Subject: Car carrier for our automated garages

Hello,

We run covered garages in which each car stands on a legged steel pallet. We need a flat, battery-driven robot that drives under a pallet, lifts it with its car, carries it to a bay and sets it down. The bays are tight, so it must travel lengthwise and sideways, and turn on the spot. We expect to take 60 a year.

The pallet's flat underside is 345 mm above the floor. Please leave 20 mm of air when driving in. The way between the legs is 1,800 mm wide, and the robot may be 4,200 mm long. The heaviest car is 2,700 kg, with up to 60% of it on one end; the pallet adds 500 kg. Car and pallet together measure up to 5.5 x 2.25 m. The legs must clear the floor by 30 mm, within 20 s.

The floors are level concrete, but they vary by up to 8 mm within 300 mm. Keep 15 mm of floor clearance when laden. A laden 50 m run should take under a minute. The robot must work 4 hours between charges, laden half of its driving time. Our chargers press on two flat contacts on a long side, 164 mm apart and 224 mm above the floor, at 75 A. Empty, it may weigh 1,600 kg, which is what our service truck lifts.

Cars drip rain and salty meltwater. People walk nearby, so ISO 3691-4 applies. A robot with a flat battery must still be able to set its pallet down and leave.

Our builder is a steel fabricator with its own machine shop. He has EUR 10,000 for tooling, and two fitters for assembly. We aim at a works cost of EUR 60,000 each.

Regards,
Head of Operations

## Design

**What the floor and the pallet ask**

At the brief's limits the laden robot weighs 1,600 + 2,700 + 500 = 4,800 kg. With 60% of the car on one end, that end lifts 0.6 x 2,700 + 250 = 1,870 kg, or 18.3 kN. Everything has to fit under 345 mm with 20 mm of air, so I set the lowered height at 320 mm.

**Where to lift**

A rising deck is the obvious layout. But the drive units' seats reach 287 mm, which leaves 33 mm for a load-bearing frame over 3 m long. Beyond the wheels there is depth. So the deck stays still, and a beam 60 mm deep rises at each end, 3,360 mm apart, under a black lift plate. The middle is left for the battery and the controls.

Hydraulic cylinders would need a pump and valves, and could creep down under a waiting pallet. Screw jacks with a Tr40 x 7 thread hold by themselves: the lead angle is only atan(7 / (3.14 x 36.5)) = 3.5 degrees.

One 750 W servo per end drives two jacks through a 10:1 right-angle gearbox and two cross shafts. A motor for each jack would add two servos and two drives, and the jacks would need electronic synchronising. Each lift gives 2.39 N m x 10 x 6 x 2,000 x 3.14 / 7 x 0.23 = 29.6 kN, against the 18.3 kN needed. The stroke of 80 mm at 5.8 mm/s takes 14 s.

Two 25 mm shafts beside each jack take the side load. When a stop button is pressed, the robot brakes at 2 m/s2, and each shaft at the heavy end gets 1,870 x 2 / 4 = 940 N. Raised, the plate's top stands 180 mm above the guides, which gives 940 x 180 / 1,519 mm3 = 111 MPa; quenched and tempered 42CrMo4 yields at 750.

**Moving in every direction**

Mecanum wheels would put some 600 kg on small rollers, on uneven floors. Steered wheels with their own steering motors need four more motors, reducers and drives. I use four swivelling modules with two driven wheels each; the difference between the two wheels steers the module. That serves the price most.

At the heavy end a wheel carries about 700 kg. To turn a module, scrub of the 60 mm treads takes 2 x 0.6 x 6.9 kN x 15 mm = 124 N m and rolling drag 2 x 0.025 x 6.9 kN x 155 mm = 53 N m, about 180 in all. The wheels give 66 / 0.105 x 0.31 = 195 N m rated, and 530 N m at their 180 N m peak. Sideways travel needs 90 degrees and a turn on the spot 69; the stops stand at 120.

**Drive in a 220 mm gap**

Each wheel has a 48 V, 750 W servo. Two servos of 135 mm end to end would need 270 mm, and there are 220 between the wheel plates. So they lie side by side, facing opposite ways, each with a 32:60 gear pair in front of a 16:1 hub reducer, 30:1 in all.

A wheel turns at 100 rpm, which is 1.1 m/s on a 210 mm tyre. Eight wheels push with 8 x 66 / 0.105 = 5.0 kN. Rolling drag at an assumed 2.5% takes 1.2 kN and acceleration at 0.5 m/s2 takes 2.4 kN. The spring brakes hold 8 x 3.2 x 30 / 0.105 = 7.3 kN, or 1.5 m/s2 laden.

**Keeping both wheels down**

On a rigid axle a ridge would put a module's whole 1,400 kg on one tyre rated at 900. So each pair of wheels rocks by 2 degrees, which allows 10.8 mm across the 310 mm track. The cradle round it slides 16 mm on four posts under four springs of 230 N/mm. Pallet and car press the robot down by 31.4 kN / (16 x 230) = 8.5 mm on average. Two polyurethane buffers in each module join in over the last 5 mm.

The swivel is a crossed roller bearing with a static rating of 76.8 kN. If one wheel stands on a stone and carries the module alone, 13.7 kN at 155 mm tilt the bearing with 2.1 kN m, and the equivalent load is 0.44 x 13.7 + 2 x 2.1 / 0.1475 = 35 kN. A module sweeps a radius of 228.5 mm and passes the main beam by 6.5.

**A frame from plate and tube**

Two 200 x 80 x 6 tubes of S355 form the spine, with the battery between them. The lifts stand 530 mm beyond the modules; the two tubes alone would carry that moment at 18.3 kN x 530 / (2 x 148,000 mm3) = 33 MPa. The four brackets under each lift are weaker: 18.3 kN x 122 / 22,500 mm3 = 99 MPa, where S355 yields at 355. Laser-cut 8 mm plates cross them.

The welded frame is stress relieved before the swivels' and jacks' seats are machined, since welding pulls them out of plane.

Covers, ribs and pans are cut and folded, which needs no tools of their own. The tooling money goes to a pattern for the sand-cast wheel rims, 480 a year, and a die for the rubber bumper. The wheel drives' gears are hobbed from bar already heat-treated, so no quench distorts them.

**Water from above**

The deck's long seams lie over folded gutters, which drain beyond the wheels. The side bays have pans with drain holes. Battery, drives and I/O boxes are bought to IP65 or better. Sealing a 3 m deck that must come off for service would be less certain.

**People, and the gap that closes**

Two safety scanners under opposite corners watch all round. Laden, their field reaches 1.9 m at the ends and 1.35 m at the sides, which is 1.0 m beyond the largest load. The gentler stop that they trigger, from 1.1 m/s at 1.5 m/s2, takes 0.40 m plus the reaction. A contact bumper runs round the edge. When a lift plate comes down, safety edges on the end housing and beside the plate's inner lip stop both lifts and raise them again.

**Cables across the swivel**

Slip rings would cost more and wear. Each wheel motor's cable hangs in a free loop of 355 mm instead. Over 120 degrees that is 338 degrees per metre, for a cable rated at 360. The upper end is clipped near the swivel's axis, the lower one to a gear case, so the plug takes no movement.

**Assembly and service**

With two fitters, the modules are built complete on the bench, raised into the frame from below and bolted from above. Then come lifts, control plates, battery and covers. No cable crosses the battery, so it lifts out through the hatch. A failed wheel servo means taking the module out.

With a flat battery, a rescue box plugs in at the side. A changeover switch puts it in the battery's place; the robot lowers its pallet and drives out.

If a lift's own drive or servo fails, garage jacks would have to raise the pallet off, and it could slip off them while the robot is pulled out. So each shaft line can be turned by hand. The outer end of each jack's worm has an 8 mm hexagon socket. A ball-ended wrench 700 mm long reaches it from beside the pallet, through a plugged hole in the end housing, at a slope of 15 degrees that takes it over the ledge. The rescue box releases the servo's brake, and the screws still hold the load. Even raising the heavy end would take only 18.3 / 29.6 x 2.39 x 10 x 0.94 = 14 N m at the shaft, and lowering takes less. The whole stroke is 80 / 7 x 6 = 69 turns.

**Check against the brief**

- Air under the pallet: met on a flat floor, 25 mm. Missed by 3.3 where the wheels of one end stand 8 mm higher: the lift plate's outer edge then rises by 8 x 2,950 / 2,300 = 10.3, which leaves 25 + 2 of sag - 10.3 = 16.7. So the robot must become 4 mm lower, and its stroke 4 mm longer. Width 1,620 and length 3,770 mm: met.
- Load: met by the lifts, 29.6 kN each against 18.3. Not shown for the wheel hubs, rated at 8 kN: to the 6.9 per wheel, a floor 8 mm higher under one module adds at least 8 x 0.92 / 4 / 2 = 0.9, and braking adds more. The worst wheel load has to be worked out before release, and a stronger hub chosen if it passes 8.
- Leg clearance: met on a flat floor. The gap takes 27 mm with the robot's own sag. At the heavy end of a 5.5 m pallet the springs and frame take about 15 more, which leaves about 38 mm; a floor that rises by 8 mm under a leg uses up the margin. So the bending of frame and pallet must be calculated, and the stroke lengthened if they take more. Time: met, 14 s.
- Lengthwise, sideways and on the spot: met, 0, 90 and 69 degrees of the 120.
- Uneven floor: met, 10.8 mm across a wheel pair. Laden floor clearance: met, about 25 mm, at the wheel hubs and under the heavy end, and about 17 over an 8 mm ridge.
- 50 m run: met, about 48 s.
- Four hours: to be tested. 7.2 kWh at an estimated 1.4 kW gives 5 hours.
- Charger contacts: met, 164 mm apart; the robot's own weight lowers them by 2 mm from 224, and they are 24 mm high. Their 25 mm2 cables carry the 75 A.
- Mass: estimated at 1,200 to 1,370 kg; to be weighed.
- ISO 3691-4: missed while the jacks have no safety nuts; the rest is to be tested.
- Water: to be tested. The bays are shielded and drained, not sealed.
- Flat battery: provided for; to be tested. The rescue box itself isn't in the model yet.
- Works cost and tooling: not costed; quotes are needed before release, and a timed assembly to show whether two fitters manage 60 a year. Self-steering modules, one motor per lift, and cut and folded sheet serve them.

One weak spot must go before release for building. The jacks have no safety nut, so a failed nut drops the pallet onto its legs, and onto a foot that is under one. They must be bought with safety nuts, which make them taller; whether they still fit between lift beam and floor has to be worked out. The model doesn't have them yet.

The hand wrench needs a free way past the pallet's legs on one side, 1,635 mm from the robot's middle. The brief doesn't say where the legs stand, so this has to be checked on the pallet's drawing. A seized lift, or a brake that stays shut, still needs garage jacks; the legs are then packed up with blocks before the robot is pulled out.

Another stays open: a wheel alone on a stone briefly overloads its tyre and its hub, with 13.7 kN on ratings of 8.8 and 8. Their makers must confirm that load, or stronger ones must be fitted. The cable loop depends on the cable's torsional stiffness, so one module is cycled between its stops before the series.

design.py (build123d, millimetres) builds the pieces and their assembly, and ends with product, the parts list, where each made piece names the folder of its shop programs. Its other words: bodies: what moves as one, the first standing still; joins: how the copies of a body hold; joints: a tree, each at 0 in the pose drawn; stops: copies that meet at the end of a range; couples: gears, screws, belts and cables; rolls: how it runs on the floor; springs: their two ends; cables: drawn only; order: each copy with the way it comes from, and how far; show: about six seconds of the product at work; along: threaded on before the wire is fixed; bends: pressed aside as the other moves; carries: the load of its use; yearly: how many are made in a year; spec: the ratings, loads, sizes and flows of such a product; drives: what moves each axis; tools: tool points with their payload. Part 1 of 5:

FILE: design.py
"""Pallet-lifting car parking AGV: four swivelling twin-wheel modules and a lift beam on two screw jacks at each end.

x runs across, y along, z up. One end is described at +y and one side at +x; the other is the same, turned half round.
"""
import math

from build123d import *


# ---- Ledge and bumper
LENGTH, WIDTH, HEIGHT = 3770, 1620, 320
BUMPER_W, BUMPER_H, BUMPER_WALL, BUMPER_EDGE_R, CORNER_R = 25, 40, 5, 10, 105
BUMPER_JOINT_Y, BUMPER_GAP = 890, 8
LEDGE_X, LEDGE_Y, LEDGE_R = WIDTH / 2 - BUMPER_W, LENGTH / 2 - BUMPER_W, CORNER_R - BUMPER_W
LEDGE_Z, PLATE = 175, 8  # top of the ledge; thickness of the frame's plates
UNDER_LEDGE = LEDGE_Z - PLATE
BUMPER_Z = LEDGE_Z - BUMPER_H / 2
EYE, EYE_R = (718, 1797), 50  # quarter-round opening in each corner
LEDGE_SCREWS = [(0, 1845)]  # plugs the thread that takes a survey target when the navigation is set up
LEDGE_IN, WELL_X, WELL_Y, WELL_CORNER = 690, 696, 1765, 60  # inner edges of the ledge; the well leaves a cutter's nut 10 of room round the jacks' seats
RIM_T, RIM_H = 5, 30
BUMPER_RAIL_T, BUMPER_RAIL_H, STRIP_T = 8, 16, 4
SIDE_BUMPER_SCREWS, END_BUMPER_SCREWS, LEG_BUMPER_SCREWS = (-780, -260, 260, 780), (-560, 0, 560), (1130, 1650)
SIDE_LEAD_Y, END_LEAD_Y, LEAD_HOLE = -835, 945, 7

# ---- Cover
SKIN, SKIN_R = 2, 2
DECK_Z, DECK_X, WALL_X, FOOT_X, COVER_Y = 316, 650, 715, 758, 1558
SLOPE = 40
SHOULDER_Z = DECK_Z - (WALL_X - DECK_X) * math.tan(math.radians(SLOPE))
UNDER_DECK = DECK_Z - SKIN
SEAM_X, SEAM_Y, HATCH_Y, SEAM = 340, 850, 940, 2
STIFFENER, FACE_RIB_L, CHEEK_RIB_L = 25, 1320, 186
PANEL_RIB_L, PANEL_RIB_GAP, HATCH_RIBS, DECK_RIBS = 540, 2, (275, 550, 830), (1150, 1350)  # a trodden panel sets its ribs down on the main beams
SEAM_SCREW, RIB_SCREW_X, FOOT_SCREW_X = 25, 568, 738  # screws stand SEAM_SCREW to each side of a long seam
MIDDLE_SCREWS, END_SCREWS = (-830, -280, 280, 830), (870, 1200, 1510)
HATCH_SCREWS, DECK_SCREWS = (SEAM_SCREW - HATCH_Y, -305, 305, HATCH_Y - SEAM_SCREW), (HATCH_Y + SEAM_SCREW, 1200, 1510)
WALL_FITTING_Z = 220
WALL_OBLONGS, WALL_TWINS, WALL_STOP_Y = (-750, 750), (-1190, -375, 375, 1190), -950
DECK_TWIN = (537, -1420)  # looks up at the pallet
SOCKET_Y, SOCKET_Z, SOCKET_L, SOCKET_H, DOCK_HOLE = 82, 224, 84, 48, 18
SERVICE_WINDOW, SERVICE_L, SERVICE_H, SERVICE_PITCH = (230, 60), 320, 82, 80  # in the right side

# ---- End housing and lift plate
LID_L, LID_W, LID_T, LID_LIP, LID_Y = 1450, 230, 5, 25, 1685
LID_SCREWS_X, LID_SCREWS_Y = (-670, -610, -490, 490, 610, 670), 38
HOUSING_X, FACE_Y, BACK_Y, HOUSING_TOP = 717, 1792, 1578, 308
CHEEK_T, CHEEK_FLANGE = 5, 45
HOUSING_SCREW_X, FACE_SCREWS_Z, STAY_SCREW_Z = 686, (212, 276), 218
BACK_SCREWS_Z, NOTCH_X, NOTCH_Z = (205, 245), 115, 255
FACE_FITTING_Z = 264
FACE_OBLONGS, FACE_TWINS, FACE_STOP_X, AERIAL_X = (-505, 505), (-352, 352), -95, 95
AERIAL_OUT, AERIAL_L, AERIAL_LEAN = 28, 130, 55
BLOCK_Y, BLOCK, BLOCK_H, BLOCK_SCREW = 1742, 30, 15, 7
STAY_W, STAY_FOOT, STAY_H = 40, FACE_Y - SKIN - WELL_Y, 106
LIFT_STRIP_W = 14
DECK_STRIP_X, DECK_STRIP_W, DECK_STRIP_H, DECK_STRIP_RISE = 705, 8, 20, 2
OBLONG_L, OBLONG_H, OBLONG_DEEP, BEZEL = 94, 34, 30, 4
OBLONG_SOCKET, OBLONG_SOCKET_L, OBLONG_RECESS = (0, 4 - OBLONG_H / 2, 8 - OBLONG_DEEP), 8, 18
TWIN_PITCH, TWIN_D, TWIN_L, TWIN_DEEP = 34, 14, 60, 16
STOP_HOLE, STOP_D, STOP_HEAD, STOP_RISE, STOP_DEEP = 22.3, 22, 40, 39, 47  # IEC 60947-5-1 panel hole
PANEL_PLAY = 0.4  # of a cut-out on what snaps into it
BARB = 0.5

# ---- Frame
BEAM_X, BEAM_W, BEAM_H, BEAM_WALL, BEAM_Z = 175, 80, 200, 6, 60
BEAM_TOP = BEAM_Z + BEAM_H
MODULE_X, MODULE_Y, POCKET = 450, 1150, 500
INNER_Y, OUTER_Y, BULKHEAD_Y = MODULE_Y - POCKET / 2 - PLATE, MODULE_Y + POCKET / 2, 1550  # the faces toward the middle
KEEL_Z, KEEL_X, EAR_Z = 40, 620, UNDER_LEDGE - RIM_H
SEAT_Z, SEAT_T, SEAT_W = 267, 20, 340
SEAT_FACE_D, SEAT_SKIM = 150, 3  # the swivel bearings' seats, faced to one plane in the welded frame
SEAT_TOP = SEAT_Z + SEAT_T
WINDOW_W, WINDOW_Z, WINDOW_H, WINDOW_GAP = 110, 175, 120, 4
GROMMET_X, GROMMET_Z, GROMMET_HOLE, GROMMET_BORE = 95, 235, 32, 24
EAR_HOLE_X, EAR_HOLE_Z, EAR_HOLE = 735, 150, 18
SLIP = 0.2  # where one frame piece laps round another
BEAM_SLIP, BEAM_WINDOW_R = 1.5, 9  # any EN 10219 tube passes the cross plates: it rests on the window's lower edge, is wedged true, and is welded all round
THIN, RIB_T = 3, 5  # folded pans and brackets; folded ribs that take M5 threads. Each is also its inner radius
RAIL_W, SIDE_RIB_W, SIDE_RIBS = 80, 70, (-END_SCREWS[2], -SEAM_Y, SEAM_Y, END_SCREWS[2])
RAIL_T, GUTTER_W, GUTTER_DRAIN_Y, DRAIN_D = 4, 26, 1460, 12
PAN_WALL_Z, PAN_DRAIN_X, PAN_DRAIN_Y = LEDGE_Z - PLATE / 2, (240, 660), 800
LAMP_LEAD_Y, LAMP_LEAD_Z, END_LEAD_IN_Y = INNER_Y - 35, EAR_HOLE_Z - 3, INNER_Y - 20  # where leads pass the pan's wall
TRAY_T, TRAY_LIP = 4, 60
PAD_L, PAD_T, PAD_SQUEEZED = 240, 10, 7  # foam pads fill the gaps round the battery
TIE_BAR_Y, TIE_BAR_L, TIE_BAR_W, TIE_SLOTS = 685, 200, 70, 12
SHELF_Z, SHELF_T, SHELF_SKIM = 115, 10, 2  # the jack shelf's faced seats, what is left under them, and what is faced off
SHELF_TOP = SHELF_Z + SHELF_SKIM
JACK_SEAT, GEARBOX_SEAT, GUIDE_SEAT, SHELF_SEAT_R = (128, 144), (104, 104), 66, 6
BRACKET_OFF, FRAME_RIB_H = 70, 200

# ---- Drive module
WHEEL_D, WHEEL_W, TRACK, RIM_D, RIM_BORE, RIM_WEB, RIM_FILLET = 210, 60, 310, 180, 164, 12, 4
AXLE_Z, TYRE_BOND = WHEEL_D / 2, 0.15
WHEEL_PCD, WHEEL_PILOT = 76, 50
CARRIER_X, WHEEL_PLATE_T, CARRIER_Y, CARRIER_LOW, CARRIER_TOP = 110, 12, 170, 28, 190  # inner face of a wheel plate
HUB_X = CARRIER_X + WHEEL_PLATE_T
HUB_FACE = TRACK / 2 + WHEEL_W / 2 - RIM_WEB - HUB_X  # the reducer's output flange, from its seat
HUB_PILOT, HUB_PILOT_L, HUB_FLANGE, HUB_FLANGE_T, HUB_PCD, HUB_RATIO = 126, 20, 158, 10, 142, 16
MODULE, PINION_TEETH, GEAR_TEETH, GEAR_W, BACKLASH = 2, 32, 60, 16, 0.15
MOTOR_OFF = MODULE * (PINION_TEETH + GEAR_TEETH) / 2
CASE_T, CASE_BACK, CASE_SIDE, CASE_END, CASE_POCKET, PINION_ROOM, CASE_THREADS = 41, 80, 72, 44, 31, 36, {8: 21, 6: 15, 5: 10}
HUB_CORD, HUB_SEAL_D, HUB_SEAL_DEEP = 2, 129.2, 2.7  # ISO 3601 O-rings, squeezed by a fifth
SERVO_SEAL, SERVO_CORD, SERVO_GROOVE_W, SERVO_GROOVE_DEEP = 74, 1.5, 2, 1.2
PLUG_D, PLUG_PITCH, PLUG_L, PLUG_Z = 10, 1, 8, 24  # DIN 906
PINION_HUB_D, PINION_HUB_L, PINION_FILLET, PINION_SET_Z = 40, 12, 1, 6.5
SERVO, SERVO_L, SERVO_PILOT, SERVO_PCD, SERVO_FLANGE_T = 80, 135, 70, 90, 8  # IEC 60072 style 80 flange
SERVO_SHAFT, SERVO_SHAFT_L, SERVO_COLLAR, SERVO_KEY_Z = 19, 35, 4, 19
SERVO_SOCKET = (-18, 50, -114)  # mouth of the angled socket
ROTOR_D, ROTOR_L, ROTOR_Z = 38, 46, -10
SERVO_TORQUE, SERVO_RPM = 2.39, 3000
GEAR_X = CARRIER_X - CASE_T + SERVO_COLLAR + PINION_HUB_L  # inner face of the gear pair
SHAFT_D, KEY, KEY_L, LINE_KEY_L, SHORT_KEY_L, KEY_IN_SHAFT, KEY_IN_HUB = 20, 6, 25, 20, 14, 3.5, 2.8  # DIN 6885 A
CLIP_T, CLIP_GROOVE = 1.2, 19  # DIN 471
BAR_L, BAR_W, BAR_H, BAR_TOP, BAR_SCREW_X, BAR_THREAD = 180, 50, 60, 120, 30, 24
BAR_LOW, BOTTOM_T, BOTTOM_WAIST = BAR_TOP - BAR_H, 15, 100  # the bottom plate's wings are the rocker's stops
POST_X, POST_Y, POST_D, POST_SEAT, POST_THREAD = 60, 185, 35, 4, 28
ROCK, ROCK_Z = 2, BAR_TOP - BAR_H / 2  # the carrier rocks so many degrees each way, about a lengthwise axis at that height
ROCKER_T, ROCKER_TOP, ROCKER_HUMP = 20, 13, 36  # thickness; heights over the axis, under the springs and between them
ROCKER_SKIM, ROCKER_FACE_L = 5, BAR_L + 12  # the thrust faces, milled in the welded carrier to within 0.1 of their distance
ROCKER_LOW = BAR_H / 2 * math.cos(math.radians(ROCK)) - BAR_L / 2 * math.sin(math.radians(ROCK))
THRUST_BORE, THRUST_D, THRUST_T, THRUST_PLAY = 26, 44, 1.5, 0.2  # ISO 6525 thrust washer
ROCKER_Y = POST_Y - BAR_W / 2 - THRUST_PLAY - THRUST_T - ROCKER_T  # inner face of a rocker plate
TRUNNION_D, TRUNNION_PRESS, TRUNNION_L, TRUNNION_HEAD, TRUNNION_HEAD_H = 32, 0.05, 71, 38, 4
TRUNNION_SEAT_L = ROCKER_T - 1.5  # its shoulder stays under the thrust face, even of a plate that is welded 1 too far out
GUIDE_D, GUIDE_PLAY, BUSH_OD, BUSH_PRESS, BUSH_L, LONG_BUSH_L = 25, 0.08, 28, 0.06, 25, 50  # ISO 3547 wrapped bush
BUMP, BUMP_BUFFER_D, BUMP_BUFFER_L, BUMP_STUD = 16, 50, 84, 12  # two buffers of 1 kN/mm join the springs for the last 5: 25 kN to the hard stop
SPRING_WIRE, SPRING_D, SPRING_COILS, SPRING_FREE = 10, 58, 4, 96  # 230 N/mm: its own weight lowers the robot by 2, a car and pallet by 9 more
TOP_Z, TOP_T, TOP_W, TOP_L, TOP_BORE = 215, 15, 210, 426, 170
TOP_FACE_L, TOP_SKIM = 244, 1  # the seat of the swivel gear and its bearing, faced flat and square to the posts
SPRING_L, POST_L, POST_SLIDE = TOP_Z - BAR_TOP, TOP_Z + POST_SEAT - BAR_LOW, BAR_H + BUMP
DISC_TEETH, DISC_T, DISC_BORE, DISC_STEP, DISC_Z = 116, 13, 158, 3, TOP_Z + TOP_T - TOP_SKIM
SLEW_D, SLEW_OD, SLEW_B, SLEW_PITCH, SLEW_PCI, SLEW_PCO, SLEW_N, SLEW_SINK = 90, 210, 25, 147.5, 112, 187, 12, 8.6
SLEW_Z = DISC_Z + DISC_T - DISC_STEP
SWIVEL_HUB_D, SWIVEL_HUB_BORE, SWIVEL_HUB_PILOT, SWIVEL_HUB_MOUTH, SWIVEL_HUB_SUNK = 134, 70, 8, 3, 2  # its top stays under the cable hanger
SWIVEL_HUB_T, SWIVEL_HUB_H = SEAT_Z + SEAT_SKIM - SLEW_Z - SLEW_B, SEAT_TOP - SWIVEL_HUB_SUNK - SLEW_Z - SLEW_B
PILOT_PLAY, SPIGOT_PLAY = 0.04, 0.2
SWIVEL, PEG_D, PEG_H, PEG_R = 120, 26, 22, 165  # the swivel's stops
PEG_ANGLE = SWIVEL + 2 * math.degrees(math.asin(PEG_D / 2 / PEG_R))
STEER_SQUARE = 13  # for a ratchet with an ISO 1174 square drive of 12.5
TOW_ROD, TOW_OFF, TOW_SLOT_W, TOW_SLOT_L, TOW_SLOT_DEEP = 12, 40, 13, BUMP + 4, 10  # a threaded rod holds a module straight for towing
ENCODER_TEETH, ENCODER_GEAR_W, ENCODER_HUB_D, ENCODER_HUB_L = 24, 8, 24, 14
ENCODER_Y, ENCODER_GEAR_Z = MODULE * (DISC_TEETH + ENCODER_TEETH) / 2, DISC_Z + DISC_T - ENCODER_GEAR_W
ENCODER_D, ENCODER_L, ENCODER_SHAFT, ENCODER_PILOT, ENCODER_PCD, ENCODER_SCREW_X = 38, 36, 8, 20, 30, 35
ENCODER_SOCKET = (0, -27, 29)
CUP_D, CUP_BORE, CUP_FLANGE = 56, 44, 82
CLIP_BORE, CLIP_W, CLIP_BAND, CLIP_Z, CLIP_SCREW = 10, 12, 0.8, 7.3, 13  # P-clip: its cable lies CLIP_Z over its foot
CABLE_PITCH, SEAT_CLIP_Y, RAMP_Y, CREST_Z = 20, -230, (-200, -130), 305  # the motor cables' way over a drive seat
HANGER_W, HANGER_KNEE, HANGER_DIP, HANGER_CLIP_AT, HANGER_EDGE = 20, -33, 65, 15, 8  # its leg dips into the hub, and bears the clips so far from the knee
HANGER_SCREWS = [(0, -115), (0, -85)]
CASE_CLIP_Y, CASE_CLIP_Z, ARCH_Y = 37, 169, (26, 44)  # the clip on a gear case, and the cable's way down from its arch to the plug
LOOP_R, LOOP_Z, LOOP_BELLIES = 50, 80, [(-51, 12), (34, 30)]  # how the two service loops hang with the module straight

# ---- Lift
STROKE, LIFT_Y, JACK_X, GUIDE_OFF = 80, 1680, 540, 100
LIFT_BEAM_L, LIFT_BEAM_W, LIFT_BEAM_H, LIFT_BEAM_WALL = 1364, 120, 60, 6
LIFT_BEAM_Z = HEIGHT - LID_T - LIFT_BEAM_H
HEAD_L, HEAD_W, HEAD_T, HEAD_SEAT, HEAD_SCREW_X, ACCESS_HOLE = 250, 100, 25, 5, 62, 20
HEAD_Z = LIFT_BEAM_Z - HEAD_T
JACK_W, JACK_H, JACK_PILOT, JACK_FLANGE, JACK_FLANGE_T, JACK_PCD = 124, 100, 60, 90, 15, 70
JACK_TUBE_D, JACK_TUBE_L, JACK_FOOT_Y = 50, 58, -10
JACK_SCREW, JACK_LEAD, JACK_RATIO, WORM_OFF, WORM_H = 40, 7, 6, 45, 52  # ISO 2904 Tr40 x 7
JACK_BOLTS = [(x, y) for x in (-48, 48) for y in (-65, 45)]
LINE_Y, LINE_Z = LIFT_Y - WORM_OFF, SHELF_Z + WORM_H
HAND_HEX, HAND_HEX_DEEP, HAND_HOLE, HAND_TILT = 8, 10, 16, 15  # a ball-ended wrench turns a jack's worm from the side, sloping down over the ledge
HAND_Z = LINE_Z + (HOUSING_X - JACK_X - JACK_W / 2) * math.tan(math.radians(HAND_TILT))  # where it passes the cheek
STUB, COUPLING_D, COUPLING_HUB_L, COUPLING_GAP, SPIDER_T, JAW_BORE = 35, 40, 25, 16, 12, 23  # jaw coupling, size 19
GEARBOX, GEARBOX_NECK, GEARBOX_RATIO, GEARBOX_BOLT = 100, 75, 10, 38
COUPLINGS_X = (GEARBOX / 2 + STUB + COUPLING_GAP / 2, JACK_X - JACK_W / 2 - STUB - COUPLING_GAP / 2)
CROSS_SHAFT_D, CROSS_SHAFT_L, SHAFT_PLAY = 25, COUPLINGS_X[1] - COUPLINGS_X[0] - COUPLING_GAP, 0.04
KEY_OFF = (COUPLING_GAP + COUPLING_HUB_L) / 2  # of a key's middle from the middle of its coupling
GUARD_L, GUARD_GAP, GUARD_BACK, GUARD_FOOT = JACK_X - (JACK_W + GEARBOX) / 2 - 4, 2.5, 30, 22
GUARDS = [(s * sum(COUPLINGS_X) / 2, -WORM_OFF) for s in (-1, 1)]
GUARD_SCREWS = [(x, -GUARD_BACK - 12) for x in (-150, 150)]
GUIDE_BODY, GUIDE_FLANGE, GUIDE_FLANGE_T, GUIDE_PCD, GUIDE_H, GUIDE_SPIGOT, GUIDE_STOP = 38, 62, 10, 50, 105, 20, 40
GUIDE_CAP_L, GUIDE_CAP_WALL, GUIDE_CAP_GRIP = 51, 1.5, 1.2
WASHER_D, WASHER_T, GUIDE_THREAD = 31, 8, 22
DROOP_HOLE = WASHER_D + 3  # where the same washer passes a module's bottom plate
GUIDE_LOW = SHELF_Z + GUIDE_STOP - STROKE
GUIDE_L = HEAD_Z + HEAD_SEAT - GUIDE_LOW
SWITCH_X, SWITCH_Y, SWITCH_Z, SWITCH_NOSE, SWITCH_L = 270, 1715, 139, 20, 50
SWITCH_BRACKET_W, SWITCH_FEET = 44, [(28, -14), (28, 14)]
FLAG_T, FLAG_H, FLAG_GAP, SWITCH_LEAD, SWITCH_SET = 5, 16, 2, 1, 6  # a switch trips SWITCH_LEAD before the hard stop; its slots are SWITCH_SET long
SWITCH_PITCH = STROKE + FLAG_H - 2 * SWITCH_LEAD

# ---- Electrics
BATTERY_W, BATTERY_L, BATTERY_POLE_X, BATTERY_POLE_Z, BATTERY_POLE_L = 2 * (BEAM_X - PAD_SQUEEZED) - BEAM_W, 1100, 50, 180, 20
BATTERY_Z = BEAM_Z + 2 * BEAM_WALL
STRAP_Y, STRAP_W, STRAP_T = 350, 40, 6
BUFFER_D, BUFFER_H = 20, 20
PANEL_X, PANEL_W, PANEL_L, PANEL_T, PANEL_Z = 450, 400, 1440, 6, BEAM_Z + BUFFER_H
PANEL_TOP = PANEL_Z + PANEL_T
BUFFERS = [(x, y) for x in (275, 625) for y in (-695, 0, 695)]
WHEEL_DRIVES, WHEEL_DRIVE = [(MODULE_X, -590), (MODULE_X, 590)], (180, 140, 60)
LIFT_DRIVE_AT, LIFT_DRIVE = (350, 380), (140, 100, 50)
CHOPPER_AT, CHOPPER, CHOPPER_SOCKET = (565, 380), (120, 140, 50), (0, -52)
BOARD_AT, BOARD_L, BOARD_W, BOARD_T, BOARD_HOLE_IN, STANDOFF_H = (350, -380), 110, 70, 1.6, 5, 10
BOARD_INLET, BOARD_OUTLETS = (0, -28), [(x, 28) for x in (-36, -18, 0, 18, 36)]
DIN_X, DIN_L, DIN_SCREWS, DIN_W, DIN_H = 450, 500, (-235, 0, 235), 35, 7.5  # EN 60715 top-hat rail 35 x 7.5
DIN_UNITS = {"Power block": (120, 55), "Contactor": (70, 105), "Breaker": (36, 70), "Converter": (60, 115), "PLC": (140, 70), "Safety controller": (45, 110), "Radio": (35, 95)}
DIN_DEPTH, DIN_TERMINAL_X = 100, 34
BAY_BOX_AT, END_BOX_AT, BOX_L, BOX_W, BOX_H, BOX_PORTS, PORT_H = (580, 0), (-235, 1715), 260, 60, 28, 10, 10
CAMERA_Y, CAMERA_Z, CAMERA, CAMERA_SCREW_X, CAMERA_BRACKET_Z = 835, 215, 70, 25, 258
CAMERA_SOCKET = (0, -CAMERA / 2 - PORT_H, -25)
SCANNER_AT, SCANNER_TURN, SCANNER, SCANNER_H, SCANNER_BASE_H, SCANNER_FOOT_T = (-729, 1804), 45, 80, 95, 50, 6
SCANNER_SCREW, SCANNER_SOCKET, SCANNER_LEAD_Y = (18, -58), (30, -SCANNER / 2, -27), -82
ISOLATOR_D, ISOLATOR_DEEP, ISOLATOR_POLE_X, ISOLATOR_NECK, ISOLATOR_SPINDLE, SERVICE_SOCKET_DEEP = 56, 52, 14, 12, 8, 25
RESCUE_POLE = (0, 19, -ISOLATOR_DEEP)
LAMPS_Y, LAMP_L, LAMP_SCREW = (-1030, 1030), 100, 60
CONTACT_BLOCK_L, CONTACT_BLOCK_H, CONTACT_BLOCK_T, CONTACT_EAR, CONTACT_EAR_H = 260, 80, 22, 34, 14
CONTACT_L, CONTACT_H, CONTACT_T, CONTACT_SEAT, CONTACT_R = 62, 24, 10, 8, 6
CONTACT_FACE_X = WALL_X - SKIN - 0.5
CONTACT_SCREWS = [(CONTACT_FACE_X - CONTACT_BLOCK_T / 2, s * (CONTACT_BLOCK_L + CONTACT_EAR) / 2) for s in (-1, 1)]
LUG_T, LUG_L, WIDE_WASHER_T = 2.5, 38, 1.6
SLEEVE_D, SLEEVE_L = 14, CONTACT_BLOCK_T - CONTACT_SEAT

# ---- Threads: ISO 261 coarse pitches, ISO 273 medium clearance holes
PITCH = {3: 0.5, 4: 0.7, 5: 0.8, 6: 1, 8: 1.25, 10: 1.5, 12: 1.75, 16: 2}
CLEAR = {3: 3.4, 4: 4.5, 5: 5.5, 6: 6.6, 8: 9, 10: 11, 12: 13.5, 16: 17.5}
CAP_HEAD = {3: 5.5, 4: 7, 5: 8.5, 6: 10, 8: 13, 10: 16, 12: 18, 16: 24}
COUNTERBORE = {8: (15, 9), 10: (18, 11)}
SUNK_HEAD = 13.44  # ISO 10642 M6
LEAD_IN = 0.5

LOW, HIGH = (Align.CENTER, Align.CENTER, Align.MIN), (Align.CENTER, Align.CENTER, Align.MAX)
BOTH = (-1, 1)


# ---------------------------------------------------------------- Patterns and planes
def circle_of(d, n, start=0):
    return [(d / 2 * math.cos(math.radians(start + k * 360 / n)), d / 2 * math.sin(math.radians(start + k * 360 / n))) for k in range(n)]


def corners_of(x, y):
    return [(a * x, b * y) for a in BOTH for b in BOTH]


def around(centres, points):
    return [(cx + x, cy + y) for cx, cy in centres for x, y in points]


def at_scanner(points):
    """Where these points of a scanner lie under the ledge."""
    c, s = math.cos(math.radians(SCANNER_TURN)), math.sin(math.radians(SCANNER_TURN))
    return around([SCANNER_AT], [(c * x - s * y, s * x + c * y) for x, y in points])


def level(z):
    return Plane.XY.offset(z)


def underside(z):
    """Looks down; x is kept and y is turned round."""
    return Plane((0, 0, z), x_dir=(1, 0, 0), z_dir=(0, 0, -1))


def side_plane(x):
    """Looks along +x; its points are (y, z)."""
    return Plane.YZ.offset(x)


def end_plane(y):
    """Looks along -y; its points are (x, z)."""
    return Plane.XZ.offset(-y)


def outward(y):
    """Looks along +y with z up; x is turned round."""
    return Plane((0, y, 0), x_dir=(-1, 0, 0), z_dir=(0, 1, 0))


SERVO_SCREWS, HUB_SCREWS, WHEEL_SCREWS = circle_of(SERVO_PCD, 4, 45), circle_of(HUB_PCD, 6)[1:], circle_of(WHEEL_PCD, 6)
SLEW_INNER_SCREWS, SLEW_OUTER_SCREWS = circle_of(SLEW_PCI, SLEW_N), circle_of(SLEW_PCO, SLEW_N)
POSTS, ENCODER_SCREWS = corners_of(POST_X, POST_Y), circle_of(ENCODER_PCD, 3, 90)
FIXED_PEGS = [(s * PEG_R * math.sin(math.radians(PEG_ANGLE)), -PEG_R * math.cos(math.radians(PEG_ANGLE))) for s in BOTH]
CUP_SCREWS, BAR_SCREWS = [(s * ENCODER_SCREW_X, 0) for s in BOTH], [(s * BAR_SCREW_X, 0) for s in BOTH]
BAR_MIDDLES = [(0, s * POST_Y) for s in BOTH]
TOW_HOLES, TOW_SLOTS = [(s * (MODULE_X - TOW_OFF), ROCK_Z) for s in BOTH], [(s * TOW_OFF, ROCK_Z - BUMP / 2 - BAR_TOP) for s in BOTH]
SEAT_CLIP_SCREWS = [(s * (CABLE_PITCH / 2 + CLIP_SCREW), SEAT_CLIP_Y) for s in BOTH]
CASE_CLIP_SCREWS = [(CASE_CLIP_Y + CLIP_SCREW, CASE_CLIP_Z - AXLE_Z)]
HANGER_PAD = Pos(0, HANGER_KNEE) * Rot(-HANGER_DIP, 0, 0) * Pos(0, HANGER_CLIP_AT, RIB_T)  # on the hanger's leg, at the clips' screw; y points down the leg
PAN_LEADS = [(-LAMP_LEAD_Y, LAMP_LEAD_Z), (LAMP_LEAD_Y, LAMP_LEAD_Z), (SIDE_LEAD_Y, BUMPER_Z), (END_LEAD_IN_Y, BUMPER_Z)]
SERVICE_HOLES = [(k * SERVICE_PITCH, WALL_FITTING_Z) for k in (-1, 0, 1)]  # reset button, service socket, isolator
JACKS = [(s * JACK_X, 0) for s in BOTH]
GUIDES = around(JACKS, [(s * GUIDE_OFF, 0) for s in BOTH])
GUIDE_SCREWS, JACK_FLANGE_SCREWS = circle_of(GUIDE_PCD, 3, 90), circle_of(JACK_PCD, 4, 45)
HEAD_SCREWS, GEARBOX_BOLTS = [(s * HEAD_SCREW_X, 0) for s in BOTH], corners_of(GEARBOX_BOLT, GEARBOX_BOLT)
LID_SCREWS = [(x, s * LID_SCREWS_Y) for x in LID_SCREWS_X for s in BOTH]
WELL = [(WELL_X, BULKHEAD_Y + PLATE), (WELL_X, WELL_Y - WELL_CORNER), (WELL_X - WELL_CORNER, WELL_Y)]  # its corners give way to the scanner
WELL += [(-x, y) for x, y in reversed(WELL)]
SHELF_SEATS = [((x, JACK_FOOT_Y), JACK_SEAT) for x, _ in JACKS] + [((0, -WORM_OFF), GEARBOX_SEAT)]
SHELF_JIG_HOLES = [(x, BULKHEAD_Y + PLATE + 12 - LIFT_Y) for x in (-660, -220, 220, 660)]  # it is screwed down by these for welding and facing
BRACKETS_X = [s * JACK_X + t * BRACKET_OFF for s in BOTH for t in BOTH]
BOX_SCREWS = [(s * (BOX_L / 2 - 7), 0) for s in BOTH]
SCANNER_SCREWS, SCANNER_LEAD = [(s * SCANNER_SCREW[0], SCANNER_SCREW[1]) for s in BOTH], at_scanner([(SCANNER_SOCKET[0], SCANNER_LEAD_Y)])
BOX_PORT_AT = [((k - (BOX_PORTS - 1) / 2) * 22, s * 15) for s in BOTH for k in range(BOX_PORTS)]
BOARD_SCREWS = corners_of(BOARD_L / 2 - BOARD_HOLE_IN, BOARD_W / 2 - BOARD_HOLE_IN)
LAMP_SCREWS = around([(EAR_HOLE_X, y) for y in LAMPS_Y], [(0, s * LAMP_SCREW) for s in BOTH])
BLOCK_SCREWS = [(s * (HOUSING_X + BLOCK / 2 + 2), BLOCK_Y + BLOCK_SCREW) for s in BOTH]
FACE_SCREWS = [(s * HOUSING_SCREW_X, z) for s in BOTH for z in FACE_SCREWS_Z]
BACK_SCREWS = [(s * HOUSING_SCREW_X, z) for s in BOTH for z in BACK_SCREWS_Z]
END_SCREWS_BOTH = [s * y for s in BOTH for y in END_SCREWS]
RAIL_SCREWS = ([(SEAM_X + SEAM_SCREW, y) for y in (*MIDDLE_SCREWS, *END_SCREWS_BOTH)]
               + [(SEAM_X - SEAM_SCREW, y) for y in (*HATCH_SCREWS, *[s * y for s in BOTH for y in DECK_SCREWS])])
DECK_RIB_SCREWS = [(0, s * SEAM_SCREW) for s in BOTH]
RIB_SCREWS = [(RIB_SCREW_X, s * y) for s in BOTH for y in (MIDDLE_SCREWS[-1], END_SCREWS[0], END_SCREWS[2])]
FOOT_SCREWS = [(FOOT_SCREW_X, y) for y in (*MIDDLE_SCREWS, *END_SCREWS_BOTH)]
SIDE_RIB_SCREWS = (SEAM_Y - END_SCREWS[0], 0, END_SCREWS[0] - SEAM_Y)


def drive_screws(size):
    return [(s * (size[0] / 2 - 15), s * (size[1] / 2 + 7)) for s in BOTH]


PANEL_SCREWS = (around(WHEEL_DRIVES, drive_screws(WHEEL_DRIVE)) + around([LIFT_DRIVE_AT], drive_screws(LIFT_DRIVE))
                + around([CHOPPER_AT], drive_screws(CHOPPER)) + around([BAY_BOX_AT], [(y, x) for x, y in BOX_SCREWS]))


# ---------------------------------------------------------------- Features
def holes(plane, points, d, depth):
    """Holes that go from the plane against its normal."""
    with Locations(plane), Locations(*points):
        Cylinder(d / 2, depth, align=HIGH, mode=Mode.SUBTRACT)


def tapped(plane, points, d, depth):
    """Blind threads, drilled three pitches deeper."""
    holes(plane, points, d, depth)
    holes(plane, points, round(d - PITCH[d] + 0.01, 1), depth + 3 * PITCH[d])


def rims(part, d, z=None):
    """The round edges of that diameter, at that height if one is given."""
    return [e for e in part.edges().filter_by(GeomType.CIRCLE) if abs(e.radius - d / 2) < 0.005 and (z is None or abs(e.arc_center.Z - z) < 0.005)]


def corner_at(sketch, point):
    return sketch.vertices().sort_by_distance((*point, 0))[0]


def strip(corners, t, r):
    """Section of a folded sheet: one face follows the corners, the metal lies to their left, and r is the inner radius."""
    front = [Vector(c) for c in corners]
    ways = [(b - a).normalized() for a, b in zip(front, front[1:])]
    lefts = [Vector(-w.Y, w.X) for w in ways]
    back = [p + (m + n) * (t / (1 + m.dot(n))) for p, m, n in zip(front, [lefts[0], *lefts], [*lefts, lefts[-1]])]
    with BuildSketch() as section:
        Polygon(*[(p.X, p.Y) for p in front + back[::-1]], align=None)
        for p, q, a, b in zip(front[1:], back[1:], ways, ways[1:]):
            outer, inner = (p, q) if a.cross(b).Z > 0 else (q, p)
            fillet(corner_at(section, (inner.X, inner.Y)), r)
            fillet(corner_at(section, (outer.X, outer.Y)), r + t)
    return section.sketch


def box_section(w, h, wall):
    """EN 10219 hollow section."""
    with BuildSketch() as section:
        RectangleRounded(w, h, 2 * wall)
        RectangleRounded(w - 2 * wall, h - 2 * wall, wall, mode=Mode.SUBTRACT)
    return section.sketch


def tooth_outline(teeth):
    """Involute teeth of 20 degrees, the first on +x."""
    pitch_r, angle = MODULE * teeth / 2, math.radians(20)
    base_r, root_r, tip_r = pitch_r * math.cos(angle), pitch_r - 1.25 * MODULE, pitch_r + MODULE
    start_r = max(base_r, pitch_r - 0.9 * MODULE)

    def flank(r):
        a = math.acos(base_r / r)
        return r, (math.pi * MODULE / 2 - BACKLASH) / (2 * pitch_r) + math.tan(angle) - angle - math.tan(a) + a

    foot = (root_r, flank(start_r)[1] + 0.2 * MODULE / root_r)
    with BuildSketch() as outline:
        with BuildLine():
            for k in range(teeth):
                def spot(r, a, tooth=k):
                    a += 2 * math.pi * tooth / teeth
                    return r * math.cos(a), r * math.sin(a)
                for s in BOTH:
                    ThreePointArc(*[spot(r, s * a) for r, a in map(flank, (start_r, pitch_r, tip_r))])
                    Line(spot(foot[0], s * foot[1]), spot(start_r, s * flank(start_r)[1]))
                ThreePointArc(*[spot(tip_r, s * flank(tip_r)[1]) for s in (-1, 0, 1)])
                Line(spot(*foot), spot(foot[0], -foot[1], k + 1))
        make_face()
    return outline.sketch


def hub_keyway(bore, z0, z1):
    """DIN 6885 keyway on +x."""
    with Locations((0, 0, z0)):
        Box(bore / 2 + KEY_IN_HUB, KEY, z1 - z0, align=(Align.MIN, Align.CENTER, Align.MIN), mode=Mode.SUBTRACT)


def shaft_keyway(d, z, length=KEY_L):
    """DIN 6885 closed keyway on +x, its middle at z."""
    with BuildSketch() as slot:
        SlotOverall(length, KEY, rotation=90)
    extrude(Plane((d / 2 - KEY_IN_SHAFT, 0, z), x_dir=(0, 1, 0), z_dir=(1, 0, 0)) * slot.sketch, amount=KEY, mode=Mode.SUBTRACT)


def turned(*points):
    """Half section (radius, height) of a round piece about z."""
    with BuildSketch(Plane.XZ) as half:
        Polygon(*points, align=None)
    return half.sketch


# ---------------------------------------------------------------- Welded frame
def make_main_beam():
    with BuildPart() as beam:
        extrude(Plane.XZ * box_section(BEAM_W, BEAM_H, BEAM_WALL), amount=BULKHEAD_Y, both=True)
        holes(level(BEAM_H / 2), [(0, s * STRAP_Y) for s in BOTH], 6, BEAM_WALL)
    return beam.part


def cross_outline(upper, window_z, *window):
    """A plate across the frame: keel, ears under the ledge, above them the given right half, and a window for the lift motor."""
    ear_x = LEDGE_X - RIM_T
    right = [(KEEL_X, KEEL_Z), (LEDGE_IN + 20, EAR_Z - 10), (ear_x, EAR_Z - 10), (ear_x, UNDER_LEDGE), (LEDGE_IN, UNDER_LEDGE), *upper]
    with BuildSketch() as outline:
        Polygon(*right, *[(-x, z) for x, z in right[::-1]], align=None)
        with Locations((0, window_z)):
            RectangleRounded(*window, 6, mode=Mode.SUBTRACT)
        with Locations(*[(s * GROMMET_X, GROMMET_Z) for s in BOTH]):
            Circle(GROMMET_HOLE / 2, mode=Mode.SUBTRACT)
    return outline.sketch


def make_cross_plate():
    hump_x = MODULE_X - SEAT_W / 2 - 10
    outline = cross_outline([(LEDGE_IN, SEAT_Z - 32), (LEDGE_IN - 38, SEAT_Z), (hump_x, SEAT_Z), (hump_x - SEAT_T, SEAT_TOP)],
                            WINDOW_Z, WINDOW_W, WINDOW_H)
    with BuildPart() as plate:
        extrude(Plane.XZ * outline, amount=PLATE, dir=(0, 1, 0))
        with BuildSketch(Plane.XZ):
            with Locations(*[(s * BEAM_X, BEAM_Z) for s in BOTH]):
                RectangleRounded(BEAM_W + 2 * BEAM_SLIP, BEAM_H + 2 * BEAM_SLIP, BEAM_WINDOW_R, align=(Align.CENTER, Align.MIN))
        extrude(amount=-PLATE, mode=Mode.SUBTRACT)
        holes(Plane.XZ, [(s * EAR_HOLE_X, EAR_HOLE_Z) for s in BOTH], EAR_HOLE, PLATE)
        holes(Plane.XZ, [(s * CAMERA_SCREW_X, CAMERA_BRACKET_Z) for s in BOTH], 6, PLATE)
        holes(Plane.XZ, TOW_HOLES, TOW_ROD, PLATE)
    return plate.part


def make_bulkhead():
    inside, window = SKIN + 1, SERVO + 2 * WINDOW_GAP  # no finger passes the motor to the shaft line
    outline = cross_outline([(LEDGE_IN, LEDGE_Z + SLIP), (WALL_X - inside, LEDGE_Z + SLIP), (WALL_X - inside, SHOULDER_Z - 2), (DECK_X - 2, DECK_Z - inside)],
                            LINE_Z, window, window)
    with BuildPart() as bulkhead:
        extrude(Plane.XZ * outline, amount=PLATE, dir=(0, 1, 0))
        holes(Plane.XZ, [(s * BEAM_X, BEAM_Z + 30) for s in BOTH], 12, PLATE)  # vents of the main beams
        holes(Plane.XZ, TOW_HOLES, TOW_ROD + 4, PLATE)
    return bulkhead.part


def make_drive_seat():
    with BuildPart() as seat:
        Box(SEAT_W, POCKET + 2 * PLATE, SEAT_T, align=LOW)
        fillet(seat.edges().filter_by(Axis.Z), 10)
        top = level(SEAT_T)
        holes(top, [(0, 0)], SLEW_D, SEAT_T)
        holes(underside(0), [(0, 0)], SEAT_FACE_D, SEAT_SKIM)
        chamfer(rims(seat, SLEW_D, SEAT_SKIM), LEAD_IN)
        holes(top, SLEW_INNER_SCREWS, CLEAR[8], SEAT_T)
        holes(top, SLEW_INNER_SCREWS, *COUNTERBORE[8])  # the cable hanger lies over one head
        holes(top, FIXED_PEGS, 10, SEAT_T)
        holes(top, [(0, ENCODER_Y)], CUP_D, SEAT_T)
        chamfer(rims(seat, CUP_D, SEAT_T), LEAD_IN)
        holes(top, around([(0, ENCODER_Y)], CUP_SCREWS) + SEAT_CLIP_SCREWS + HANGER_SCREWS, 5, SEAT_T)
    return seat.part


def make_frame_rib():
    with BuildPart() as rib:
        with BuildSketch(Plane.YZ):
            Rectangle(BULKHEAD_Y - OUTER_Y - PLATE, FRAME_RIB_H, align=Align.MIN)
        extrude(amount=PLATE / 2, both=True)
    return rib.part


def make_jack_bracket():
    root, nose, seat_z = BULKHEAD_Y + PLATE, LEDGE_Y - RIM_T, SHELF_Z - SHELF_T
    with BuildPart() as bracket:
        with BuildSketch(Plane.YZ):
            Polygon((root, KEEL_Z), (LIFT_Y, KEEL_Z), (nose, EAR_Z + 5), (nose, UNDER_LEDGE), (WELL_Y + SLIP, UNDER_LEDGE),
                    (WELL_Y + SLIP, seat_z), (root, seat_z), align=None)
        extrude(amount=PLATE / 2, both=True)
    return bracket.part


def make_jack_shelf():
    """Its origin lies midway between the jacks, level with the seats that are faced in the welded frame, clear of the well's walls."""
    top, thick = level(SHELF_SKIM), SHELF_T + SHELF_SKIM
    with BuildPart() as shelf:
        with BuildSketch(top):
            Polygon(*around([(0, -LIFT_Y)], WELL), align=None)
        extrude(amount=-thick)
        with BuildSketch():
            for middle, size in SHELF_SEATS:
                with Locations(middle):
                    RectangleRounded(*size, SHELF_SEAT_R)
            with Locations(GUIDES):
                Circle(GUIDE_SEAT / 2)
        extrude(amount=SHELF_SKIM, mode=Mode.SUBTRACT)
        holes(top, SHELF_JIG_HOLES, CLEAR[6], thick)
        holes(Plane.XY, JACKS, JACK_PILOT, SHELF_T)
        holes(Plane.XY, GUIDES, GUIDE_BODY, SHELF_T)
        chamfer(rims(shelf, JACK_PILOT, 0) + rims(shelf, GUIDE_BODY, 0), LEAD_IN)
        holes(Plane.XY, around(JACKS, JACK_BOLTS), CLEAR[10], SHELF_T)
        holes(Plane.XY, around([(0, -WORM_OFF)], GEARBOX_BOLTS), CLEAR[8], SHELF_T)
        holes(Plane.XY, around(GUIDES, GUIDE_SCREWS), 6, SHELF_T)
        holes(top, around([(SWITCH_X, SWITCH_Y - LIFT_Y)], SWITCH_FEET), 6, thick)
        holes(top, around(GUARDS, GUARD_SCREWS), 5, thick)
        holes(top, around([(END_BOX_AT[0], END_BOX_AT[1] - LIFT_Y)], BOX_SCREWS), 4, thick)
    return shelf.part


def make_apron():
    """Closes the gap between the jack shelf and the ledge against fingers and splashes."""
    with BuildPart() as apron:
        extrude(level(SHELF_TOP) * strip(WELL, THIN, THIN), amount=UNDER_LEDGE - SHELF_TOP, dir=(0, 0, 1))
    return apron.part


def make_tie_bar():
    """Lies on a main beam beyond the battery's end; the cables that cross there are tied through its slots."""
    with BuildPart() as bar:
        with BuildSketch():
            with Locations((TIE_BAR_W / 2, 0)):
                RectangleRounded(TIE_BAR_W, TIE_BAR_L, 5)
            with Locations((TIE_BAR_W - 15, 0)), GridLocations(0, (TIE_BAR_L - 24) / (TIE_SLOTS - 1), 1, TIE_SLOTS):
                SlotOverall(14, 5, mode=Mode.SUBTRACT)
        extrude(amount=THIN)
    return bar.part


def make_bay_pan():
    """Closes a bay from the main beam up to the ledge."""
    with BuildPart() as pan:
        section = strip([(BEAM_X, BEAM_Z - THIN), (LEDGE_IN, BEAM_Z - THIN), (LEDGE_IN, PAN_WALL_Z)], THIN, THIN)
        extrude(Plane.XZ * section, amount=INNER_Y, both=True)
        holes(level(BEAM_Z), BUFFERS, CLEAR[6], THIN)
        holes(level(BEAM_Z), [(x, s * PAN_DRAIN_Y) for x in PAN_DRAIN_X for s in BOTH], DRAIN_D, THIN)
        holes(side_plane(LEDGE_IN), PAN_LEADS, LEAD_HOLE, THIN)
    return pan.part


def make_battery_tray():
    end = BATTERY_L / 2 + PAD_SQUEEZED + TRAY_T
    with BuildPart() as tray:
        section = strip([(-end, TRAY_LIP), (-end, 0), (end, 0), (end, TRAY_LIP)], TRAY_T, TRAY_T)
        extrude(Plane.YZ * section, amount=BEAM_X - BEAM_W / 2, both=True)
        holes(level(TRAY_T), [(0, s * STRAP_Y) for s in BOTH], 30, TRAY_T)  # drains
    return tray.part


def make_cover_rail():
    """A gutter under the deck's long seam: it carries the water past the bay and the wheels, and lets it fall to the floor."""
    floor = SEAT_TOP + RAIL_T - UNDER_DECK
    right = [(RAIL_W / 2, 0), (GUTTER_W / 2, 0), (GUTTER_W / 2, floor)]
    with BuildPart() as rail:
        extrude(Plane.XZ * strip(right + [(-x, z) for x, z in right[::-1]], RAIL_T, RAIL_T), amount=BULKHEAD_Y, both=True)
        holes(Plane.XY, [(x - SEAM_X, y) for x, y in RAIL_SCREWS], 5, RAIL_T)
        holes(level(floor), [(0, s * GUTTER_DRAIN_Y) for s in BOTH], DRAIN_D, RAIL_T)
    return rail.part


def make_deck_rib():
    """Its ends are welded to the rails from below, so that the deck lies flat on it."""
    high = UNDER_DECK - SEAT_TOP
    with BuildPart() as rib:
        section = strip([(RAIL_W / 2, -high), (RAIL_W / 2, 0), (-RAIL_W / 2, 0), (-RAIL_W / 2, -high)], RIB_T, RIB_T)
        extrude(Plane.YZ * section, amount=SEAM_X - RAIL_W / 2, both=True)
        holes(Plane.XY, DECK_RIB_SCREWS, 5, RIB_T)
    return rib.part


def make_side_rib():
    """Follows the inside of the cover from the ledge to the rail."""
    x = WALL_X - SKIN
    shoulder = (x, SHOULDER_Z - SKIN * math.tan(math.radians(90 - SLOPE) / 2))
    edge = (DECK_X - SKIN * math.tan(math.radians(SLOPE) / 2), UNDER_DECK)
    with BuildPart() as rib:
        section = strip([(x, LEDGE_Z), shoulder, edge, (SEAM_X + RAIL_W / 2, UNDER_DECK)], RIB_T, RIB_T)
        extrude(Plane.XZ * section, amount=SIDE_RIB_W / 2, both=True)
        holes(level(UNDER_DECK), [(RIB_SCREW_X, y) for y in SIDE_RIB_SCREWS], 5, RIB_T)
    return rib.part


def make_face_stay():
    with BuildPart() as stay:
        extrude(Plane.YZ * strip([(-STAY_FOOT, 0), (0, 0), (0, STAY_H)], RIB_T, RIB_T), amount=STAY_W / 2, both=True)
        holes(end_plane(-RIB_T), [(0, STAY_SCREW_Z - LEDGE_Z)], 5, RIB_T)
    return stay.part

# ---------------------------------------------------------------- Ledge and bumper
def make_side_ledge():
    with BuildPart() as ledge:
        with Locations((LEDGE_IN, 0, 0)):
            Box(LEDGE_X - LEDGE_IN, 2 * (BULKHEAD_Y + PLATE), PLATE, align=(Align.MIN, Align.CENTER, Align.MAX))
        holes(Plane.XY, FOOT_SCREWS + LAMP_SCREWS, 5, PLATE)
        holes(Plane.XY, CONTACT_SCREWS, 6, PLATE)
    return ledge.part


def make_end_ledge():
    root = BULKHEAD_Y + PLATE
    with BuildPart() as ledge:
        with BuildSketch() as plan:
            with Locations((0, root)):
                Rectangle(2 * LEDGE_X, LEDGE_Y - root, align=(Align.CENTER, Align.MIN))
            Polygon(*WELL, align=None, mode=Mode.SUBTRACT)
            fillet(plan.vertices().group_by(Axis.Y)[-1], LEDGE_R)
            fillet(plan.vertices().filter_by_position(Axis.Y, root + 1, WELL_Y + 1), 2 * THIN)
        extrude(amount=-PLATE)
        with BuildSketch() as eyes:
            with Locations(EYE):
                Circle(EYE_R)
                Rectangle(EYE_R, EYE_R, align=Align.MIN, mode=Mode.INTERSECT)
            fillet(eyes.vertices(), 4)
            mirror(about=Plane.YZ)
        extrude(amount=-PLATE, mode=Mode.SUBTRACT)
        holes(Plane.XY, BLOCK_SCREWS, 6, PLATE)
        holes(Plane.XY, LEDGE_SCREWS, 5, PLATE)
        holes(Plane.XY, at_scanner(SCANNER_SCREWS), 5, PLATE)
        holes(Plane.XY, SCANNER_LEAD, LEAD_HOLE, PLATE)
    return ledge.part


def flat_section(t, h):
    with BuildSketch() as section:
        Rectangle(t, h)
    return section.sketch


def bumper_section():
    with BuildSketch() as section:
        RectangleRounded(BUMPER_W, BUMPER_H, BUMPER_EDGE_R)
        RectangleRounded(BUMPER_W - 2 * BUMPER_WALL, BUMPER_H - 2 * BUMPER_WALL, BUMPER_EDGE_R - BUMPER_WALL, mode=Mode.SUBTRACT)
    return section.sketch


# Layers round the ledge's edge, from the inside out: the middle of the section from that edge, its height from the
# bumper's middle, the screw hole, and the inner face and wall that the holes pass.
RIM_LAYER = (-RIM_T / 2, UNDER_LEDGE - RIM_H / 2 - BUMPER_Z, CLEAR[5], -RIM_T, RIM_T)
BUMPER_LAYER = (BUMPER_W / 2, 0, CLEAR[5], 0, BUMPER_WALL)
RAIL_LAYER = (BUMPER_WALL + BUMPER_RAIL_T / 2, 0, 5, BUMPER_WALL, BUMPER_RAIL_T)
STRIP_LAYER = (BUMPER_WALL + BUMPER_RAIL_T + STRIP_T / 2, 0, 0, 0, 0)


def side_run(section, layer, gap):
    """A straight length along the side."""
    out, up, screw, face, wall = layer
    with BuildPart() as run:
        extrude(Plane.XZ * Pos(LEDGE_X + out, up) * section, amount=BUMPER_JOINT_Y - gap / 2, both=True)
        if screw:
            holes(side_plane(LEDGE_X + face + wall), [(y, 0) for y in SIDE_BUMPER_SCREWS], screw, wall)
            holes(side_plane(LEDGE_X + face + wall), [(SIDE_LEAD_Y, 0)], LEAD_HOLE, wall)
    return run.part


def end_run(section, layer, gap):
    """A U round the end and both its corners."""
    out, up, screw, face, wall = layer
    x, y, start = LEDGE_X + out, LEDGE_Y + out, BUMPER_JOINT_Y + gap / 2
    with BuildPart() as run:
        with BuildLine(level(up)) as path:
            FilletPolyline((-x, start), (-x, y), (x, y), (x, start), radius=LEDGE_R + out)
        sweep(end_plane(start) * Pos(-x, up) * section, path=path.line)
        if screw:
            holes(end_plane(LEDGE_Y + face), [(x, 0) for x in END_BUMPER_SCREWS], screw, wall)
            for plane in (side_plane(LEDGE_X + face + wall), side_plane(-LEDGE_X - face)):
                holes(plane, [(y, 0) for y in LEG_BUMPER_SCREWS], screw, wall)
            holes(side_plane(LEDGE_X + face + wall), [(END_LEAD_Y, 0)], LEAD_HOLE, wall)
    return run.part


def make_side_rim():
    return side_run(flat_section(RIM_T, RIM_H), RIM_LAYER, 0)


def make_end_rim():
    return end_run(flat_section(RIM_T, RIM_H), RIM_LAYER, 0)


def make_side_bumper():
    return side_run(bumper_section(), BUMPER_LAYER, BUMPER_GAP)


def make_end_bumper():
    return end_run(bumper_section(), BUMPER_LAYER, BUMPER_GAP)


def make_side_bumper_rail():
    return side_run(flat_section(BUMPER_RAIL_T, BUMPER_RAIL_H), RAIL_LAYER, BUMPER_GAP)


def make_end_bumper_rail():
    return end_run(flat_section(BUMPER_RAIL_T, BUMPER_RAIL_H), RAIL_LAYER, BUMPER_GAP)


# ---------------------------------------------------------------- Covers
def fitting_cutouts(oblongs, twins, stops, z):
    """The cut-outs for the sensors and stop buttons that lie at these places along a wall."""
    with BuildSketch() as cutouts:
        for at in oblongs:
            with Locations((at, z)):
                RectangleRounded(OBLONG_L + PANEL_PLAY, OBLONG_H + PANEL_PLAY, 12 + PANEL_PLAY / 2)
        for at in twins:
            with Locations(*[(at + s * TWIN_PITCH / 2, z) for s in BOTH]):
                Circle((TWIN_D + PANEL_PLAY) / 2)
        for at in stops:
            with Locations((at, z)):
                Circle(STOP_HOLE / 2)
    return cutouts.sketch


def side_cover(y0, y1, stop=False, sockets=False, service=False):
    """The length y0 to y1 of the cover's side: deck, chamfer, wall and foot."""
    def within(places):
        return [y for y in places if y0 < y < y1]

    section = strip([(FOOT_X, LEDGE_Z + SKIN), (WALL_X, LEDGE_Z + SKIN), (WALL_X, SHOULDER_Z), (DECK_X, DECK_Z), (SEAM_X + SEAM / 2, DECK_Z)], SKIN, SKIN_R)
    wall = side_plane(WALL_X)
    with BuildPart() as cover:
        extrude(end_plane(y0) * section, amount=y1 - y0, dir=(0, 1, 0))
        holes(level(DECK_Z), [(x, y) for x, y in RAIL_SCREWS + RIB_SCREWS if x > SEAM_X and y0 < y < y1], CLEAR[5] + 0.5, SKIN)
        holes(level(LEDGE_Z + SKIN), [(x, y) for x, y in FOOT_SCREWS if y0 < y < y1], CLEAR[5] + 0.5, SKIN)
        cutouts = fitting_cutouts(within(WALL_OBLONGS), within(WALL_TWINS), [WALL_STOP_Y] * stop, WALL_FITTING_Z)
        extrude(wall * cutouts, amount=-SKIN, mode=Mode.SUBTRACT)
        if within([DECK_TWIN[1]]):
            extrude(level(DECK_Z) * fitting_cutouts([], [DECK_TWIN[0]], [], DECK_TWIN[1]), amount=-SKIN, mode=Mode.SUBTRACT)
        if sockets:
            with BuildSketch(wall):
                with Locations(*[(s * SOCKET_Y, SOCKET_Z) for s in BOTH]):
                    RectangleRounded(SOCKET_L, SOCKET_H, 2)
            extrude(amount=-SKIN, mode=Mode.SUBTRACT)
            holes(wall, [(0, SOCKET_Z)], DOCK_HOLE, SKIN)
        if service:
            with BuildSketch(wall):
                with Locations((0, WALL_FITTING_Z)):
                    RectangleRounded(*SERVICE_WINDOW, 10)
            extrude(amount=-SKIN, mode=Mode.SUBTRACT)
    return cover.part


def make_middle_cover():
    return side_cover(-SEAM_Y + SEAM / 2, SEAM_Y - SEAM / 2, service=True)


def make_socket_cover():
    return side_cover(-SEAM_Y + SEAM / 2, SEAM_Y - SEAM / 2, sockets=True)


def make_end_cover():
    return side_cover(SEAM_Y + SEAM / 2, COVER_Y)


def make_button_cover():
    return side_cover(-COVER_Y, -SEAM_Y - SEAM / 2, stop=True)


def make_deck_panel():
    x, y = SEAM_X - SEAM / 2, HATCH_Y + SEAM / 2
    with BuildPart() as panel:
        with Locations((0, y, 0)):
            Box(2 * x, COVER_Y - y, SKIN, align=(Align.CENTER, Align.MIN, Align.MAX))
        holes(Plane.XY, [(s * (SEAM_X - SEAM_SCREW), y) for s in BOTH for y in DECK_SCREWS] + [(0, DECK_SCREWS[0])], CLEAR[5] + 0.5, SKIN)
    return panel.part


def make_hatch():
    """Flush, as it runs under the pallet: it is lifted with two suction grips."""
    with BuildPart() as hatch:
        Box(2 * SEAM_X - SEAM, 2 * HATCH_Y - SEAM, SKIN, align=HIGH)
        screw_holes = [(s * (SEAM_X - SEAM_SCREW), y) for s in BOTH for y in HATCH_SCREWS] + [(0, s * HATCH_SCREWS[-1]) for s in BOTH]
        holes(Plane.XY, screw_holes, CLEAR[5] + 0.5, SKIN)
    return hatch.part


def stiffener(length, depth=STIFFENER):
    """A folded angle whose outer faces lie on y = 0 and z = 0."""
    with BuildPart() as angle:
        extrude(Plane.YZ * strip([(0, -depth), (0, 0), (-STIFFENER, 0)], SKIN, SKIN_R), amount=length / 2, both=True)
    return angle.part


def make_panel_rib():
    return stiffener(PANEL_RIB_L, UNDER_DECK - BEAM_TOP - PANEL_RIB_GAP)


def make_face_rib():
    return stiffener(FACE_RIB_L)


def make_cheek_rib():
    return stiffener(CHEEK_RIB_L)


# ---------------------------------------------------------------- End housing
def make_end_face():
    with BuildPart() as face:
        with Locations((0, 0, LEDGE_Z)):
            Box(2 * HOUSING_X, SKIN, HOUSING_TOP - LEDGE_Z, align=(Align.CENTER, Align.MIN, Align.MIN))
        extrude(Plane.XZ * fitting_cutouts(FACE_OBLONGS, FACE_TWINS, [FACE_STOP_X], FACE_FITTING_Z), amount=-SKIN, mode=Mode.SUBTRACT)
        holes(Plane.XZ, [(AERIAL_X, FACE_FITTING_Z)], 8.4, SKIN)
        holes(Plane.XZ, [*FACE_SCREWS, (0, STAY_SCREW_Z)], CLEAR[5] + 0.5, SKIN)
    return face.part


def make_inner_wall():
    with BuildPart() as wall:
        with BuildSketch(Plane.XZ) as front:
            with Locations((0, LEDGE_Z)):
                Rectangle(2 * HOUSING_X, HOUSING_TOP - LEDGE_Z, align=(Align.CENTER, Align.MIN))
                Rectangle(2 * NOTCH_X, NOTCH_Z - LEDGE_Z, align=(Align.CENTER, Align.MIN), mode=Mode.SUBTRACT)  # gearbox and cables
            fillet(front.vertices().group_by(Axis.Y)[1], 8)
        extrude(amount=-SKIN)
        holes(Plane.XZ, BACK_SCREWS, CLEAR[5] + 0.5, SKIN)
    return wall.part


def cheek(s):
    """A channel that stands on the ledge at s * HOUSING_X."""
    x, tip, back, front = s * HOUSING_X, s * (HOUSING_X - CHEEK_FLANGE), BACK_Y + SKIN, FACE_Y - SKIN
    with BuildPart() as channel:
        section = strip([(tip, back), (x, back), (x, front), (tip, front)][::s], CHEEK_T, CHEEK_T)
        extrude(level(LEDGE_Z) * section, amount=HOUSING_TOP - LEDGE_Z, dir=(0, 0, 1))
        holes(end_plane(front - CHEEK_T), [(s * HOUSING_SCREW_X, z) for z in FACE_SCREWS_Z], 5, CHEEK_T)
        holes(end_plane(back), [(s * HOUSING_SCREW_X, z) for z in BACK_SCREWS_Z], 5, CHEEK_T)
        holes(side_plane(max(x, x - s * CHEEK_T)), [(BLOCK_Y - BLOCK_SCREW, LEDGE_Z + BLOCK_H / 2)], CLEAR[5], CHEEK_T)
        holes(side_plane(max(x, x - s * CHEEK_T)), [(LINE_Y, HAND_Z)], HAND_HOLE, CHEEK_T)
    return channel.part


def make_right_cheek():
    return cheek(1)


def make_left_cheek():
    return cheek(-1)
